**Kick-off: cable pulling roller for duct entrances**

Crews who lay power cable winch it up from a chamber floor and into a horizontal duct. The duct's edge cuts the sheath. They need a portable cable pulling roller that leads first the rope and then the cable round the bend and into the duct. We plan 1,000 a year.

**Cable**
- Up to 35 mm across, turned 90 degrees from vertical to level, and never bent tighter than 12 diameters.
- Pull 3.5 kN. The tool must take 1.5 times that without permanent set.
- No single support may press on the sheath with more than 2 kN.
- No sharp edge in the cable's path.
- The tool may add no more than 5 % to the pull.
- Slack cable or rope must stay in the tool. Whatever retains it must take 300 N sideways.

**Duct and chamber**
- The duct has a 100 mm bore, straight and clear for the first 200 mm, and is of steel or cast into concrete.
- Nothing may be fixed to the chamber wall, which may be broken away round the mouth, so do not count on it for support.
- The owner must be able to convert the tool to a 130 mm duct with hand tools.
- The cable's tail is free after the pull.

**Handling**
- No larger than 800 x 240 x 600 mm overall, for the access opening and the van rack.
- Under 25 kg, for one person.
- Used from -10 to 40 °C in mud and wet, sometimes in standing water.

**Maker**
A steel fabricator with a machine shop. There are no press dies or moulds, and welding is by hand.

# The design

**What the pull does to the tool**

A cable under 3.5 kN that turns 90 degrees pushes on the tool with 3.5 x √2 = 4.95 kN, toward the inside of the bend. Of this, 3.5 kN acts down and 3.5 kN toward the duct. The sheath limit allows 2 kN at one support, so I design every support for 2 kN. With three supports that is a pull of 3.86 kN.

**How many rollers, and on what arc**

Twelve diameters of 35 mm cable is 420 mm. One large wheel would be 840 mm across, too big for the size limit, so the bend needs several small rollers.

Two rollers turn the cable 45 degrees each and press with 2 x 3.5 x sin 22.5° = 2.7 kN, which is too much. Three turn it 30 degrees each and press with 1.8 kN. Four would also do and ease the bend, but add a roller, an axle and two bearings. A limp cable needs more than three all the same, as the check below shows.

The three axles stand at 15, 45 and 75 degrees on a radius of 405 mm. With waists 60 mm across, the cable's inner side follows a radius of 435 mm.

**Held by the duct alone**

With no wall to lean on, the duct must take the whole load. A tube spigot 95 mm across slides into the 100 mm bore, and a flat end plate stops it at the mouth. An expanding clamp would remove the play but put moving parts in the mud. The pull already presses the plate against the duct. It does not stop a slack tool from turning, though, and the lock for that may have to be such a clamp.

The load acts through the arc's centre, 450 mm below the spigot's axis. At the design load the moment is 3.86 x 0.45 = 1.74 kN m. The spigot reaches 170 mm into the duct, so its tip bears with 3.86 x 470 / 170 = 10.7 kN. A reach of 100 mm would raise that to 18 kN. Bending in the 95 x 84 mm tube is about 56 MPa. The local stress where it bears on the duct is higher, so the tube is S355.

Plate and spigot are welded together and held to the frame by four M10 bolts. Another duct size then needs only another plate and spigot. The tail of the cable is free, so the tube can stay closed and the tool is drawn off over the end.

**Getting the cable past the tube's edge**

The play lets the tool tip by 5 in 170, or 1.7 degrees. The last waist stands 13.2 mm above the bottom of the bore. Over the 295 mm from that roller to the spigot's far end, tipping takes 8.7 mm and leaves 4.5 mm. Both ends of the bore are rounded at R4 for a cable that does touch.

**An open frame under 25 kg**

Solid quarter-round sides of 6 mm plate would add at least 4 kg to an open frame and take the tool past 25 kg. Each side is therefore a triangle: a base leg and an upright of 45 x 45 x 5 angle, closed by a curved side plate 50 x 6 mm that carries the axles. The angles' flanges face outward, so the side plate lies flat on their webs and the bolts stay clear of the cable. A cross member of the same angle ties the sides together. All of this is S355.

Smaller sections would yield at 1.5 times the pull. Uprights of 35 x 35 x 5 angle would see up to 340 MPa at the end plate's lower edge at the design load, so 340 x 5.25 / 3.86 = 462 MPa at 5.25 kN. Side plates 42 mm wide would see up to 375 MPa at the toes of their upper welds. The yield is 355. The larger angle has 1.7 times the section modulus, and the wider plate lowers its stress to 42/50 or less.

The upright's web keeps its full depth past the side plate's weld and the lower bolt hole. It then runs down in an R200 sweep, which leaves no notch beside the weld.

**Keeping slack cable in**

An 18 mm round rail runs along each side, 50 mm above the roller rims, on three 10 mm posts. If one post takes 300 N alone, it sees 300 x 96 / 98 = 293 MPa at the side plate's edge. Mild steel S235 would yield there, so the posts are S355. The rails are S235.

Rails alone would leave the outer side open to a slack cable. Three bars of the posts' 10 mm rod therefore run from rail to rail, each level with a pair of posts and clear of the rollers' way in. The rope is threaded under them before the pull. A push of 300 N at the middle of a bar gives 300 x 160 / 4 / 98 = 122 MPa.

**Nylon that swells round a steel bearing**

The rollers are cast PA6, which is kind to the sheath and nearly seven times lighter than steel. Running them straight on a 12 mm axle, with a friction of 0.3, would cost 0.3 x 6/30 of the roller load. Over three rollers that is about 9 % of the pull. Each roller therefore has two sealed 6202 ball bearings.

Damp air swells nylon by about 0.7 % and loosens a press fit. The pocket is bored 34.65 mm for the 35 mm ring, so the ring starts 0.35 mm tight. Damp takes 0.245 and 40 °C another 0.055, which leaves 0.05. At the tolerances' worst the ring starts 0.32 mm tight and keeps 0.02. The tight fit shrinks the outer race, so the bearings have C4 clearance.

The nylon also grows in length. If both inner rings were clamped, that growth would load the balls sideways. Only the front ring is clamped. The rear one slides 1.5 mm each way on a floating spacer, whose tip passes the nuts' 12.5 kN to the inner spacer. That tip bears at 270 MPa, so the floating spacer is 42CrMo4 and the inner spacer C45.

The axle is C45 bar. Bending gives about 1000 x 17.5 / 170 = 103 MPa at the design load, and the nuts' pull 12500 / 84 = 149 MPa in the M12 threads.

**Making a thousand a year**

Stock sections and programmed cutting suit this number and need no dies.
- Angles are sawn. The uprights are also drilled and milled.
- Side plates and end plate are laser cut, which asks for clearance holes. The end plate is then drilled and countersunk.
- Rails are rolled to one radius, and posts have one bend, all six alike. The bars between the rails are sawn.
- The spigot is turned from 100 x 8 tube, which leaves its lip at full size.
- Rollers, axles and spacers are turned from bar. The rollers are too thick to mould well.

Bearings, bolts, nuts and washers are bought. The frame and the spigot unit are zinc coated after welding.

**Putting it together**

Each side is welded up from leg, upright, side plate, posts and rail. The cross member and the three bars then join the two sides in a jig that lines up the axle holes. The spigot is welded into the end plate separately.

Each roller takes one bearing, the inner spacer and the second bearing, then the outer and floating spacers. Their pilots hold the set in line while it goes between the side plates and the axle is pushed through. The spigot unit is bolted on last.

**Check against the brief**

- Bend: missed for a limp cable, else to be tested. The mean radius is 435 mm against 420, but a limp cable bends tighter over each roller. It takes more rollers on a larger arc, worked out from the cable's stiffness, and loads the duct more. The height limit leaves that arc 600 - 540 = 60 mm to grow.
- Sheath force: met for a limp cable, else to be worked out. With the tool tipped, one end roller turns the cable 31.7 degrees and presses with 1.91 kN against 2. A stiff cable leans harder on the middle roller, so each roller's share must be worked out from the cable's stiffness, together with the larger arc.
- Permanent set at 1.5 times the pull: to be tested. I estimate up to 375 x 42 / 50 = 315 MPa at the toes of the side plates' upper welds, and up to 462 / 1.7 = 272 MPa in the uprights at the end plate's lower edge, against a yield of 355. A proof pull on the first tool must settle both. An arc 60 mm larger lengthens the lever at the end plate's edge from 340 to 400 mm and raises the uprights' estimate to 272 x 400 / 340 = 320 MPa. The side plates must be worked out again with that arc.
- Edges: met for a cable on the rollers, since both ends of the tube's bore are rounded, but missed for one that drops beside them. It meets the side plates' square outer edges, which must be rounded or covered when the side gap is closed. A taut, level cable clears them by 4.5 mm before the frame flexes. A slack one, or one in a worn duct over about 102 mm, touches the rounding.
- Added pull: to be tested. The bearings should cost under 1 %, but a new, dry roller may turn stiffly.
- Slack cable: missed if it goes fully slack. The rails catch a cable that climbs a roller's flank, and the bars between them close the outer side. The gap between rim and rail is about 58 mm, wider than the cable, and only the posts interrupt it, so a slack cable can still drop beside a roller. The side gap must be made narrower than the rope, whose thickness has to be known first, and the rollers' way in must stay free.
- 300 N on the rail: met for strength. The rail's tip overhangs the first post, which then takes 300 x 30 / 28 = 321 N and, without help from the bar, sees 314 MPa against 355. With no pull on the cable, such a push would swing the tool round in the duct, since only its weight and friction stop it turning. That could strike someone, so the spigot must lock against turning in the duct, tested in a muddy one against at least 300 x 0.51 = 153 N m, the lever with the arc 60 mm larger.
- Size: met as drawn, 721 x 230 x 540 mm. To be checked again with the larger arc.
- Mass: met as drawn, about 23.3 kg, but missed with two more rollers. A roller with its axle, bearings and spacers weighs about 1.2 kg, so two more make 23.3 + 2.4 = 25.7 kg before the frame grows. That excess, and whatever the longer frame, side guards, lock and seals add, must be saved elsewhere, first in the two solid rails, which weigh about 3.2 kg and could be tube.
- Duct: the reach of 170 mm fits the clear 200. The mouth takes about 14.5 kN at the design load, or 3.86 x 530 / 170 + 3.86 = 15.9 kN with the arc 60 mm larger, and the duct's own strength is to be tested.
- Conversion to 130 mm: to be tested. The four bolts allow it, but that plate and spigot are still to be drawn.
- Cold: to be tested. At -10 °C a dry pocket is stretched 1.25 %. Nylon held at that creeps, so some grip may be lost. Warm, damp nylon has as little as 0.02 mm to lose, so the creep must be worked out and the pocket bored to suit.
- Wet: missed in standing water, else to be tested. The bearings' rubber seals keep mud out but are not made for standing under water. Each roller end needs an outer seal that is, and the way in along the axle must be closed too, with drag and tightness tested. A roller left in water for months swells about 2 % and loses its grip on the bearings, though shoulders and spacers keep them in place.

**Still open sides and a loose spigot**

The larger arc, closed side gaps, spigot lock and outer seals are not yet in the model that follows. All four hold up its release, and with them the tool must stay under 25 kg and within 800 x 240 x 600 mm.

design.py (build123d, millimetres) builds the pieces and their assembly, and ends with product, the parts list, where each made piece names the folder of its shop programs. Its other words: bodies: what moves as one, the first standing still; joins: how the copies of a body hold; joints: a tree, each at 0 in the pose drawn; order: each copy with the way it comes from, and how far; show: about six seconds of the product at work; stands: false if it is held, hung or bolted down; mounted: what a wall, door or bench holds; carries: the load of its use; yearly: how many are made in a year; spec: the ratings, loads, sizes and flows of such a product; tolerances: datums, sizes and fits that matter, by piece.

FILE: design.py
"""Cable duct entrance guide: three nylon rollers on a quarter circle lead a cable into a tube spigot."""
from math import cos, radians, sin, tan

from build123d import *


# Frame of angle 45 x 45 x 5; the heels of the two corners lie on the y axis
ANGLE, ANGLE_T = 45, 5  # wall
STRONG_STEEL = "structural steel S355"  # angles, plates, posts, bars and spigot
HEEL_Y = 70
BASE_L, UPRIGHT_L = 432, 540
RIB_ROOT_Z, RIB_TIP, RIB_R = 440, 17, 200  # an upright's web runs out in one sweep instead of ending at the side plate
EAR_R = 12
CROSS_X = -145

# Side plates, rollers, posts and rails share one centre
ARC_X = -ANGLE_T
ARC_R, ARC_W, PLATE_T = 405, 50, 6
ARC_OUT = ARC_R + 21  # the plate is wider inside the axles than outside, where the posts bend away
INSIDE_Y = HEEL_Y - PLATE_T  # the jig welds the sides 0.5 wider and the axle nuts draw them in; drawn as tightened
ROLLER_ANGLES = (15, 45, 75)

# Guard rails and their posts
RAIL_D, RAIL_R, RAIL_Y, RAIL_SWEEP, RAIL_CHAMFER = 18, 522, 89, 89, 4
ROD_D, ROD_CHAMFER = 10, 1
POST_ANGLES = (3, 31, 59)
POST_FOOT_R, POST_LEAN, POST_BEND_R = 395, 20, 60
POST_Y = INSIDE_Y - ROD_D / 2
POST_FOOT = RAIL_R - POST_FOOT_R - (RAIL_Y - POST_Y) / tan(radians(POST_LEAN))
POST_ARM = (RAIL_Y - POST_Y) / sin(radians(POST_LEAN)) - RAIL_D / 2

# Spigot, turned from tube 100 x 8, for a duct of 100 bore and cable to 35. The frame tips 1.7 degrees in the duct's play,
# until the spigot bears at mouth and tip; of the 13 that the last waist stands above the bore, that leaves 4.5
SPIGOT_D, SPIGOT_BORE, SPIGOT_L, SPIGOT_Z = 95, 84, 185, 450
LIP_D, LIP_H = 100, 8
LIP_R = (LIP_D - SPIGOT_BORE) / 4
TIP_R = 1  # outside at the far end; inside, that is rounded like the lip

END_W, END_NARROW_W, END_EAR, END_ABOVE, END_CORNER_R = 214, 180, 40, 80, 10
END_T, END_BELOW = 15, 110  # thickness and lower edge
END_SIDE = [(END_NARROW_W / 2, END_ABOVE), (END_W / 2, END_EAR), (END_W / 2, -END_EAR), (END_NARROW_W / 2, -END_BELOW)]
END_HOLE = SPIGOT_D + 1
BOLT_Y, BOLT_PITCH, BOLT_HOLE = 90, 45, 12
BOLT_SPOTS = [(y, z) for y in (-BOLT_Y, BOLT_Y) for z in (-BOLT_PITCH / 2, BOLT_PITCH / 2)]
SINK_D = 22.6  # for ISO 10642 M10

# Rollers
ROLLER_D, WAIST_D, ROLLER_W = 115, 60, 122
GROOVE_R, RIM_R, EDGE_R = 62, 6, 4
DISH_D, DISH_FLOOR_D, DISH_DEPTH = 62, 52, 6
ROLLER_BORE = 22  # keeps the loose inner spacer near enough to the axis for the pilots to enter it

# Ball bearing 6202-2RS and its pocket. Clearance C4, since the fit shrinks the outer raceway
BEARING_BORE, BEARING_D, BEARING_W, INNER_RING_D = 15, 35, 11, 21.4
BEARING_FIT = 0.35  # pressed into dry nylon; at 40 C and swollen by damp air, the pocket still grips by 0.05
POCKET_D, POCKET_LEAD = BEARING_D - BEARING_FIT, 0.8
SEAL_RELIEF_D, SEAL_RELIEF = 30, 1.5
BEARING_OUT = ROLLER_W / 2 - DISH_DEPTH
BEARING_IN = BEARING_OUT - BEARING_W
POCKET_FLOOR = BEARING_IN - 0.5  # room for damp nylon to grow in length; the rings are pressed flush with the dish

# Spacers. A pilot passes through each bearing and on into a socket of the inner spacer,
# so that a roller goes between the side plates as one unit with its bores in line
FLOAT = 1.5  # of the rear bearing, each way; warm and damp, the nylon moves it 0.8 outward
SPACER_D, SPACER_BORE, SPACER_CHAMFER = 20, 12.5, 0.3
SOCKET_D, SOCKET_DEPTH, SOCKET_LEAD = 16, 5, 0.5
INNER_SPACER_L, OUTER_SPACER_L = 2 * BEARING_IN - FLOAT, INSIDE_Y - BEARING_OUT
PILOT_D, PILOT_L, PILOT_BORE, PILOT_CHAMFER = BEARING_BORE - 0.04, BEARING_W + 4, 12.2, 0.7

# The nuts clamp the front inner ring only. The rear one slides on the floating spacer's greased pilot,
# whose tip stands on the floor of the socket and takes the nuts' force past it
FLOATING_SPACER_L = OUTER_SPACER_L - FLOAT
SLIDE_L, SLIDE_CHAMFER = BEARING_W + 2 * FLOAT + SOCKET_DEPTH, 0.15
SPACER_STEEL, SLIDE_STEEL = "steel C45", "alloy steel 42CrMo4"  # inner and floating spacer; the tip bears 270 MPa

# Axles of bright bar with M12 ends, tightened to 30 N m
AXLE_D, AXLE_L, AXLE_HOLE = 12, 186, 12.5
THREAD_L, THREAD_PITCH, THREAD_CHAMFER = 21, 1.75, 1.3

# Standard fasteners: bore, outside or across flats, height
M12_WASHER, M12_SPRING_WASHER, M12_NUT = (13, 24, 2.5), (12.2, 21.1, 2.5), (12, 18, 10.8)
M10_WASHER, M10_SPRING_WASHER, M10_NUT = (10.5, 20, 2), (10.2, 18.1, 2.2), (10, 16, 8.4)
BOLT_D, BOLT_L, BOLT_HEAD_D, BOLT_KEY, BOLT_KEY_DEPTH = 10, 35, 22.4, 6, 4.4  # countersunk heads

ON_FACE, UNDER_FACE = (Align.CENTER, Align.CENTER, Align.MIN), (Align.CENTER, Align.CENTER, Align.MAX)


def angle_bar(length, way):
    """Angle that runs from the origin along way * x, with its flat flange toward +y and its web toward +z."""
    with BuildPart() as bar:
        with BuildSketch(Plane.YZ):
            Rectangle(ANGLE, ANGLE_T, align=Align.MIN)
            Rectangle(ANGLE_T, ANGLE, align=Align.MIN)
        extrude(amount=way * length)
    return bar.part


def leg(length, way):
    """Angle with a 45 degree mitre at the origin."""
    with BuildPart() as mitred:
        add(angle_bar(length, way))
        split(bisect_by=Plane((0, 0, 0), z_dir=(way, 0, -1)))
    return mitred.part


def rib_cut(way):
    """What is milled off an upright's web: x lies along the upright, y across the web."""
    root, tip = (way * RIB_ROOT_Z, ANGLE), (way * UPRIGHT_L, RIB_TIP)
    with BuildSketch() as cut:
        with BuildLine():
            Polyline(root, (way * UPRIGHT_L, ANGLE), tip)
            RadiusArc(tip, root, way * RIB_R)
        make_face()
    return cut.sketch


def upright(way):
    """The web keeps its full depth past the side plate's weld and the lower bolt hole, then sweeps down to a low rib."""
    top = way * UPRIGHT_L
    with BuildPart() as bar:
        add(leg(UPRIGHT_L, way))
        with BuildSketch(Plane.XZ):
            add(rib_cut(way))
        extrude(amount=ANGLE_T, both=True, mode=Mode.SUBTRACT)
        fillet(bar.edges().filter_by(Axis.Z).sort_by_distance((top, ANGLE))[0], EAR_R)
        with Locations((way * SPIGOT_Z, BOLT_Y - HEEL_Y, ANGLE_T)), GridLocations(BOLT_PITCH, 0, 2, 1):
            Hole(BOLT_HOLE / 2)
    return bar.part


def make_front_base_leg():
    return leg(BASE_L, 1)


def make_rear_base_leg():
    return leg(BASE_L, -1)


def make_front_upright():
    return upright(-1)


def make_rear_upright():
    return upright(1)


def make_cross_member():
    return angle_bar(2 * HEEL_Y, 1)


def make_side_plate():
    with BuildPart() as plate:
        with BuildSketch():
            Circle(ARC_OUT)
            Circle(ARC_OUT - ARC_W, mode=Mode.SUBTRACT)
            Rectangle(ARC_OUT, ARC_OUT, align=(Align.MAX, Align.MIN), mode=Mode.INTERSECT)
        extrude(amount=PLATE_T)
        with Locations(*[Rot(0, 0, -angle) * Pos(-ARC_R, 0, PLATE_T) for angle in ROLLER_ANGLES]):
            Hole(AXLE_HOLE / 2)
    return plate.part


def make_guard_rail():
    with BuildPart() as rail:
        with BuildSketch(Plane.YZ), Locations((0, RAIL_R)):
            Circle(RAIL_D / 2)
        revolve(axis=-Axis.Y, revolution_arc=RAIL_SWEEP)
        chamfer(rail.faces().filter_by(GeomType.PLANE).edges(), RAIL_CHAMFER)
    return rail.part


def make_rail_post():
    knee = Vector(POST_FOOT, 0)
    with BuildPart() as post:
        with BuildLine():
            FilletPolyline((0, 0), knee, knee + Vector(POST_ARM, 0).rotate(Axis.Z, POST_LEAN), radius=POST_BEND_R)
        with BuildSketch(Plane.YZ):
            Circle(ROD_D / 2)
        sweep()
        chamfer(post.faces().filter_by(GeomType.PLANE).edges(), ROD_CHAMFER)
    return post.part


def make_rail_bar():
    """Fits between the two rails and closes the outer side."""
    with BuildPart() as bar:
        Cylinder(ROD_D / 2, 2 * RAIL_Y - RAIL_D)
        chamfer(bar.edges().filter_by(GeomType.CIRCLE), ROD_CHAMFER)
    return bar.part


def end_plate_outline():
    with BuildSketch() as outline:
        Polygon(*[(-x, y) for x, y in END_SIDE], *reversed(END_SIDE), align=None)
        fillet(outline.vertices(), END_CORNER_R)
    return outline.sketch


def make_end_plate():
    with BuildPart() as plate:
        extrude(end_plate_outline(), amount=END_T)
        Hole(END_HOLE / 2)
        with Locations(Plane.XY.offset(END_T)), Locations(*BOLT_SPOTS):
            CounterSinkHole(BOLT_HOLE / 2, SINK_D / 2, counter_sink_angle=90)
    return plate.part


def tube(outside, bore, length):
    with BuildPart() as sleeve:
        with BuildSketch():
            Circle(outside / 2)
            Circle(bore / 2, mode=Mode.SUBTRACT)
        extrude(amount=length)
    return sleeve.part


def make_spigot():
    """One bore from end to end, rounded at both; the back of the lip seats on the end plate."""
    with BuildPart() as spigot:
        with BuildSketch(Plane.XZ) as wall:
            with Locations((SPIGOT_BORE / 2, 0)):
                Rectangle((SPIGOT_D - SPIGOT_BORE) / 2, SPIGOT_L, align=Align.MIN)
                Rectangle(2 * LIP_R, LIP_H - LIP_R, align=(Align.MIN, Align.MAX))
            inside, outside = wall.vertices().group_by(Axis.Y)[-1].sort_by(Axis.X)
            fillet(inside, LIP_R)
            fillet(wall.vertices().sort_by_distance(outside)[0], TIP_R)
            with Locations((SPIGOT_BORE / 2 + LIP_R, LIP_R - LIP_H)):
                Circle(LIP_R)
        revolve(axis=Axis.Z)
    return spigot.part


def roller_outline():
    """Half section of the roller's outside: x is the radius, y lies along the axle."""
    with BuildSketch() as outline:
        Rectangle(ROLLER_D / 2, ROLLER_W, align=(Align.MIN, Align.CENTER))
        with Locations((WAIST_D / 2 + GROOVE_R, 0)):
            Circle(GROOVE_R, mode=Mode.SUBTRACT)
        rim = outline.vertices().group_by(Axis.X)[-1].sort_by(Axis.Y)
        fillet(rim[1:3], RIM_R)
        fillet([v for v in outline.vertices().group_by(Axis.X)[-1] if abs(v.Y) > ROLLER_W / 2 - EDGE_R], EDGE_R)
    return outline.sketch


# One end of the roller as (radius, z): dish, lead-in, bearing pocket, shoulder and room for the seal
POCKET = [
    (DISH_D / 2, ROLLER_W / 2),
    (DISH_FLOOR_D / 2, BEARING_OUT),
    (POCKET_D / 2 + POCKET_LEAD / 2, BEARING_OUT),
    (POCKET_D / 2, BEARING_OUT - POCKET_LEAD),
    (POCKET_D / 2, POCKET_FLOOR),
    (SEAL_RELIEF_D / 2, POCKET_FLOOR),
    (SEAL_RELIEF_D / 2, POCKET_FLOOR - SEAL_RELIEF),
    (ROLLER_BORE / 2, POCKET_FLOOR - SEAL_RELIEF),
]


def make_roller():
    with BuildPart() as roller:
        with BuildSketch(Plane.XZ):
            add(roller_outline())
            far_end = [(r, -z) for r, z in POCKET]
            Polygon((0, -ROLLER_W / 2), *far_end, *reversed(POCKET), (0, ROLLER_W / 2), align=None, mode=Mode.SUBTRACT)
        revolve(axis=Axis.Z)
    return roller.part


def make_axle():
    with BuildPart() as axle:
        Cylinder(AXLE_D / 2, AXLE_L)
        chamfer(axle.edges().filter_by(GeomType.CIRCLE), THREAD_CHAMFER)
    return axle.part


def make_inner_spacer():
    """Alike at both ends, so that it goes in either way round."""
    with BuildPart() as spacer:
        Cylinder(SPACER_D / 2, INNER_SPACER_L, align=ON_FACE)
        chamfer(spacer.edges().filter_by(GeomType.CIRCLE), SPACER_CHAMFER)
        with Locations(Pos(0, 0, INNER_SPACER_L), Rot(180, 0, 0)):
            CounterBoreHole(SPACER_BORE / 2, SOCKET_D / 2, SOCKET_DEPTH)
        mouths = spacer.edges().filter_by(GeomType.CIRCLE).group_by(SortBy.RADIUS)[1].sort_by(Axis.Z)
        chamfer([mouths[0], mouths[-1]], SOCKET_LEAD)
    return spacer.part


def piloted_spacer(head_l, pilot_l, tip_chamfer, bore_chamfer):
    with BuildPart() as spacer:
        Cylinder(SPACER_D / 2, head_l, align=ON_FACE)
        Cylinder(PILOT_D / 2, pilot_l, align=UNDER_FACE)
        chamfer(spacer.edges().sort_by(Axis.Z)[0], tip_chamfer)
        chamfer(spacer.edges().sort_by(Axis.Z)[-1], PILOT_CHAMFER)
        Hole(PILOT_BORE / 2)
        chamfer(spacer.edges().filter_by(GeomType.CIRCLE).group_by(SortBy.RADIUS)[0], bore_chamfer)
    return spacer.part


OUTER_SPACER = (OUTER_SPACER_L, PILOT_L, PILOT_CHAMFER, SPACER_CHAMFER)
FLOATING_SPACER = (FLOATING_SPACER_L, SLIDE_L, SLIDE_CHAMFER, SLIDE_CHAMFER)


def make_outer_spacer():
    return piloted_spacer(*OUTER_SPACER)


def make_floating_spacer():
    return piloted_spacer(*FLOATING_SPACER)


def make_bearing_inner_ring():
    return tube(INNER_RING_D, BEARING_BORE, BEARING_W)


def make_bearing_outer_ring():
    """With balls and seals, which lie a little under the faces of the rings."""
    with BuildPart() as ring:
        add(tube(BEARING_D, SEAL_RELIEF_D, BEARING_W))
        with Locations((0, 0, 0.3)):
            add(tube(SEAL_RELIEF_D, INNER_RING_D + 0.2, BEARING_W - 0.6))
    return ring.part


def make_washer(bore, outside, height):
    return tube(outside, bore, height)


def make_spring_washer(bore, outside, height):
    with BuildPart() as washer:
        add(tube(outside, bore, height))
        with Locations(Location((outside / 2, 0, height / 2), (30, 0, 0))):
            Box(outside / 2, 0.6, 4 * height, mode=Mode.SUBTRACT)
    return washer.part


def make_nut(thread, flats, height):
    with BuildPart() as nut:
        Cylinder(0.6 * flats, height, align=ON_FACE)
        chamfer(nut.edges().filter_by(GeomType.CIRCLE), 0.1 * flats)
        with BuildSketch():
            RegularPolygon(flats / 2, 6, major_radius=False)
        extrude(amount=height, mode=Mode.INTERSECT)
        Hole(thread / 2)
    return nut.part


def make_bolt():
    with BuildPart() as bolt:
        Cylinder(BOLT_D / 2, BOLT_L, align=UNDER_FACE)
        chamfer(bolt.edges().sort_by(Axis.Z)[0], 1)
        Cone(BOLT_D / 2, BOLT_HEAD_D / 2, (BOLT_HEAD_D - BOLT_D) / 2, align=UNDER_FACE)
        with BuildSketch():
            RegularPolygon(BOLT_KEY / 2, 6, major_radius=False)
        extrude(amount=-BOLT_KEY_DEPTH, mode=Mode.SUBTRACT)
    return bolt.part


def outward(angle):
    """The way from the centre of the arc to a place so many degrees up from its free end."""
    return Vector(-cos(radians(angle)), 0, sin(radians(angle)))


AXLE_CENTRES = [Vector(ARC_X, 0, 0) + outward(angle) * ARC_R for angle in ROLLER_ANGLES]

if __name__ == "__main__":
    axles = [Pos(centre) * Rot(90, 0, 0) for centre in AXLE_CENTRES]
    ends = [axle * Rot(flip, 0, 0) for axle in axles for flip in (0, 180)]
    posts = [
        Pos(ARC_X, y, 0) * Rot(0, 180 + angle, 0) * Pos(POST_FOOT_R, 0, 0) * Rot(flip, 0, 0)
        for y, flip in ((-POST_Y, 180), (POST_Y, 0))
        for angle in POST_ANGLES
    ]
    duct = Pos(0, 0, SPIGOT_Z) * Plane.YZ.location
    bolts = [duct * Pos(y, z) for y, z in BOLT_SPOTS]
    nuts = [bolt * Rot(180, 0, 0) * Pos(0, 0, ANGLE_T) for bolt in bolts]
    spring_seat = HEEL_Y + M12_WASHER[2]
    nut_seat = spring_seat + M12_SPRING_WASHER[2]

    assembly = Compound(children=[
        Location((0, -HEEL_Y, 0), (0, 0, 180)) * make_front_base_leg(),  # Front base leg-1
        Location((0, HEEL_Y, 0)) * make_rear_base_leg(),  # Rear base leg-1
        Location((0, -HEEL_Y, 0), (0, -90, 180)) * make_front_upright(),  # Front upright-1
        Location((0, HEEL_Y, 0), (0, -90, 0)) * make_rear_upright(),  # Rear upright-1
        Location((CROSS_X, -HEEL_Y, 0), (0, 0, 90)) * make_cross_member(),  # Cross member-1
        *[Location((ARC_X, y, 0), (90, 0, 0)) * make_side_plate() for y in (-INSIDE_Y, HEEL_Y)],  # Side plate
        *[place * make_rail_post() for place in posts],  # Rail post
        *[Location((ARC_X, y, 0)) * make_guard_rail() for y in (-RAIL_Y, RAIL_Y)],  # Guard rail
        *[Pos(Vector(ARC_X, 0, 0) + outward(angle) * RAIL_R) * Rot(90, 0, 0) * make_rail_bar() for angle in POST_ANGLES],  # Rail bar
        duct * make_end_plate(),  # End plate-1
        duct * make_spigot(),  # Spigot-1
        *[place * Pos(0, 0, END_T - (SINK_D - BOLT_HEAD_D) / 2) * make_bolt() for place in bolts],  # Plate bolt
        *[place * make_washer(*M10_WASHER) for place in nuts],  # Plate washer
        *[place * Pos(0, 0, M10_WASHER[2]) * make_spring_washer(*M10_SPRING_WASHER) for place in nuts],  # Plate spring washer
        *[place * Pos(0, 0, M10_WASHER[2] + M10_SPRING_WASHER[2]) * make_nut(*M10_NUT) for place in nuts],  # Plate nut
        *[place * make_roller() for place in axles],  # Roller
        *[place * make_axle() for place in axles],  # Axle
        *[place * Pos(0, 0, FLOAT - BEARING_IN) * make_inner_spacer() for place in axles],  # Inner spacer
        *[place * Pos(0, 0, BEARING_IN) * make_bearing_inner_ring() for place in ends],  # Bearing inner ring
        *[place * Pos(0, 0, BEARING_IN) * make_bearing_outer_ring() for place in ends],  # Bearing outer ring
        *[place * Pos(0, 0, BEARING_OUT) * make_outer_spacer() for place in ends[::2]],  # Outer spacer
        *[place * Pos(0, 0, BEARING_OUT + FLOAT) * make_floating_spacer() for place in ends[1::2]],  # Floating spacer
        *[place * Pos(0, 0, HEEL_Y) * make_washer(*M12_WASHER) for place in ends],  # Axle washer
        *[place * Pos(0, 0, spring_seat) * make_spring_washer(*M12_SPRING_WASHER) for place in ends],  # Axle spring washer
        *[place * Pos(0, 0, nut_seat) * make_nut(*M12_NUT) for place in ends],  # Axle nut
    ])

ROLLER_LOAD = 2000  # newtons on each roller toward the centre of the arc: a cable tension of 3.9 kN, turned 30 degrees a roller
LOADS = [outward(angle) * -ROLLER_LOAD for angle in ROLLER_ANGLES]
PULL = sum(LOADS, Vector())  # all three at once, as in a pull
HAND = 300  # newtons, sideways on a rail's tip
BEARING = {"bought": "ball bearing 6202-2RS C4, 15 x 35 x 11, sealed and greased", "material": "bearing steel 100Cr6", "finish": "steel"}
ROLLERS = range(1, len(ROLLER_ANGLES) + 1)
FRONT, REAR, UP = [0, -1, 0], [0, 1, 0], [0, 0, 1]
SIDES = [("Front", 1, (1, 2, 3), REAR), ("Rear", 2, (4, 5, 6), FRONT)]  # name, number, its posts, the way to its inside


def steel(folder, material="mild steel S235"):
    return {"folder": folder, "material": material, "finish": "zinc steel"}


def put(copies, way, travel):
    return {"put": copies, "from": list(way), "travel": travel}


def side_welds(side, n, posts, _):
    base, tall, plate, rail = f"{side} base leg-1", f"{side} upright-1", f"Side plate-{n}", f"Guard rail-{n}"
    pairs = [(base, tall), (plate, base), (plate, tall), (rail, tall), (base, "Cross member-1")]
    return pairs + [(f"Rail post-{k}", other) for k in posts for other in (plate, rail)]


def side_steps(side, n, posts, inside):
    return {"group": f"{side} side", "steps": [
        {"put": [f"{side} base leg-1"]},
        put([f"{side} upright-1"], UP, 60),
        put([f"Side plate-{n}"], inside, 30),
        put([f"Rail post-{k}" for k in posts], inside, 70),
        put([f"Guard rail-{n}"], outward(45), 60),
    ]}

def roller_steps(n):
    front, rear = 2 * n - 1, 2 * n
    return [
        {"group": f"roller set {n}", "steps": [
            {"put": [f"Roller-{n}"]},
            put([f"Bearing outer ring-{rear}", f"Bearing inner ring-{rear}"], REAR, 30),
            put([f"Inner spacer-{n}"], FRONT, 120),
            put([f"Bearing outer ring-{front}", f"Bearing inner ring-{front}"], FRONT, 30),
            put([f"Outer spacer-{n}"], FRONT, 30),
            put([f"Floating spacer-{n}"], REAR, 30),
        ]},
        put([f"@roller set {n}"], outward(ROLLER_ANGLES[n - 1]), 220),
        put([f"Axle-{n}"], FRONT, 220),
        *[put([f"{name}-{k}"], way, 40) for k, way in ((front, FRONT), (rear, REAR)) for name in ("Axle washer", "Axle spring washer", "Axle nut")],
    ]


# MIG welds; the spigot has a fillet round its lip and a flush sealing run behind the plate.
# Each weldment is zinc plated as a whole. The beads are not drawn
RAIL_BARS = [f"Rail bar-{k}" for k, _ in enumerate(POST_ANGLES, 1)]
WELDS = [pair for side in SIDES for pair in side_welds(*side)] + [("Spigot-1", "End plate-1")]
WELDS += [(bar, f"Guard rail-{n}") for bar in RAIL_BARS for n in (1, 2)]

product = {
    "name": "Cable duct entrance guide with three rollers",
    "yearly": 1000,

    "pieces": {
        "Front base leg": steel("front_base_leg", STRONG_STEEL),
        "Rear base leg": steel("rear_base_leg", STRONG_STEEL),
        "Front upright": steel("front_upright", STRONG_STEEL),
        "Rear upright": steel("rear_upright", STRONG_STEEL),
        "Cross member": steel("cross_member", STRONG_STEEL),
        "Side plate": steel("side_plate", STRONG_STEEL),
        "Rail post": steel("rail_post", STRONG_STEEL),
        "Guard rail": steel("guard_rail"),
        "Rail bar": steel("rail_bar", STRONG_STEEL),
        "End plate": steel("end_plate", STRONG_STEEL),
        "Spigot": steel("spigot", STRONG_STEEL),
        "Roller": {"folder": "roller", "material": "PA6", "finish": "#efe2ae plastic"},  # cast nylon
        "Axle": {**steel("axle", "steel C45"), "threads": [
            {"male": True, "d": AXLE_D, "pitch": THREAD_PITCH, "from": [0, 0, way * AXLE_L / 2], "to": [0, 0, way * (AXLE_L / 2 - THREAD_L)]}
            for way in (1, -1)
        ]},
        "Inner spacer": steel("inner_spacer", SPACER_STEEL),
        "Outer spacer": steel("outer_spacer"),
        "Floating spacer": steel("floating_spacer", SLIDE_STEEL),
        "Bearing inner ring": BEARING,
        "Bearing outer ring": BEARING,
        "Axle washer": {"bought": "ISO7089 M12"},
        "Axle spring washer": {"bought": "spring lock washer M12, DIN 127 B, 12.2 x 21.1 x 2.5", "material": "zinc steel", "finish": "zinc steel", "grams": 4},
        "Axle nut": {"bought": "ISO4032 M12"},
        "Plate bolt": {"bought": f"ISO10642 M{BOLT_D}x{BOLT_L}", "finish": "zinc steel"},
        "Plate washer": {"bought": "ISO7089 M10"},
        "Plate spring washer": {"bought": "spring lock washer M10, DIN 127 B, 10.2 x 18.1 x 2.2", "material": "zinc steel", "finish": "zinc steel", "grams": 2.6},
        "Plate nut": {"bought": "ISO4032 M10"},
    },
    "bodies": {"frame": [], **{f"roller {n}": [f"Roller-{n}", f"Bearing outer ring-{2 * n - 1}", f"Bearing outer ring-{2 * n}"] for n in ROLLERS}},
    "joins": [
        *[[*pair, "weld"] for pair in WELDS],
        *[[f"Bearing outer ring-{k}", f"Roller-{n}", "press"] for n in ROLLERS for k in (2 * n - 1, 2 * n)],
    ],
    "joints": [
        {"name": f"spin {n}", "type": "hinge", "on": "frame", "moves": f"roller {n}", "at": list(centre), "axis": REAR}
        for n, centre in zip(ROLLERS, AXLE_CENTRES)
    ],
    "order": [
        *[side_steps(*side) for side in SIDES],
        {"group": "spigot unit", "steps": [{"put": ["End plate-1"]}, put(["Spigot-1"], [-1, 0, 0], 200)]},
        {"put": ["@Front side"]},
        put(["Cross member-1"], REAR, 40),
        put(RAIL_BARS, REAR, 40),
        put(["@Rear side"], REAR, 60),
        *[step for n in ROLLERS for step in roller_steps(n)],
        put(["@spigot unit"], [1, 0, 0], 40),
        put([f"Plate bolt-{k}" for k, _ in enumerate(BOLT_SPOTS, 1)], [1, 0, 0], 40),
        *[{"put": [f"Plate {name}-{k}"], "path": [[-20, 0, 0], [0, y, 0]]} for k, (y, _) in enumerate(BOLT_SPOTS, 1) for name in ("washer", "spring washer", "nut")],
    ],
    "show": [{"move": {f"spin {n}": 1080 for n in ROLLERS}, "seconds": 6, "steady": True}],
    "carries": [
        {"on": ["Front upright-1", "Rear upright-1"], "newtons": -PULL.Z},  # the share of the pull that hangs on the spigot
        *[{"on": [f"Roller-{n}"], "newtons": load.length, "way": list(load.normalized())} for n, load in zip(ROLLERS, LOADS)],
        {"on": [f"Roller-{n}" for n in ROLLERS], "newtons": PULL.length, "way": list(PULL.normalized())},
    ],
    "tolerances": {"Roller": {"general": "ISO 2768-mK", "features": [  # each bearing sits 0.32 to 0.37 tight
        {"at": [POCKET_D / 2, 0, way * (BEARING_IN + BEARING_W / 2)], "size": "JS8"} for way in (1, -1)
    ]}, "Floating spacer": {"general": "ISO 2768-fK", "features": [  # before the zinc; plated, it is about 15 f7
        {"at": [PILOT_D / 2, 0, -SLIDE_L / 2], "size": "js7"}
    ]}, "Inner spacer": {"general": "ISO 2768-fK", "features": []}},
    "stands": False,
    # Only the spigot is held, by the duct. It takes the whole rated pull and its moment, with no wall behind the heels
    "mounted": ["Spigot-1"],
    "spec": {"size": [715, 230, 540], "grams": 23000, "loads": [
        {"on": "Guard rail-1", "newtons": HAND, "way": FRONT, "at": list(Vector(ARC_X, -RAIL_Y, 0) + outward(POST_ANGLES[0]) * RAIL_R)},
    ]},
}
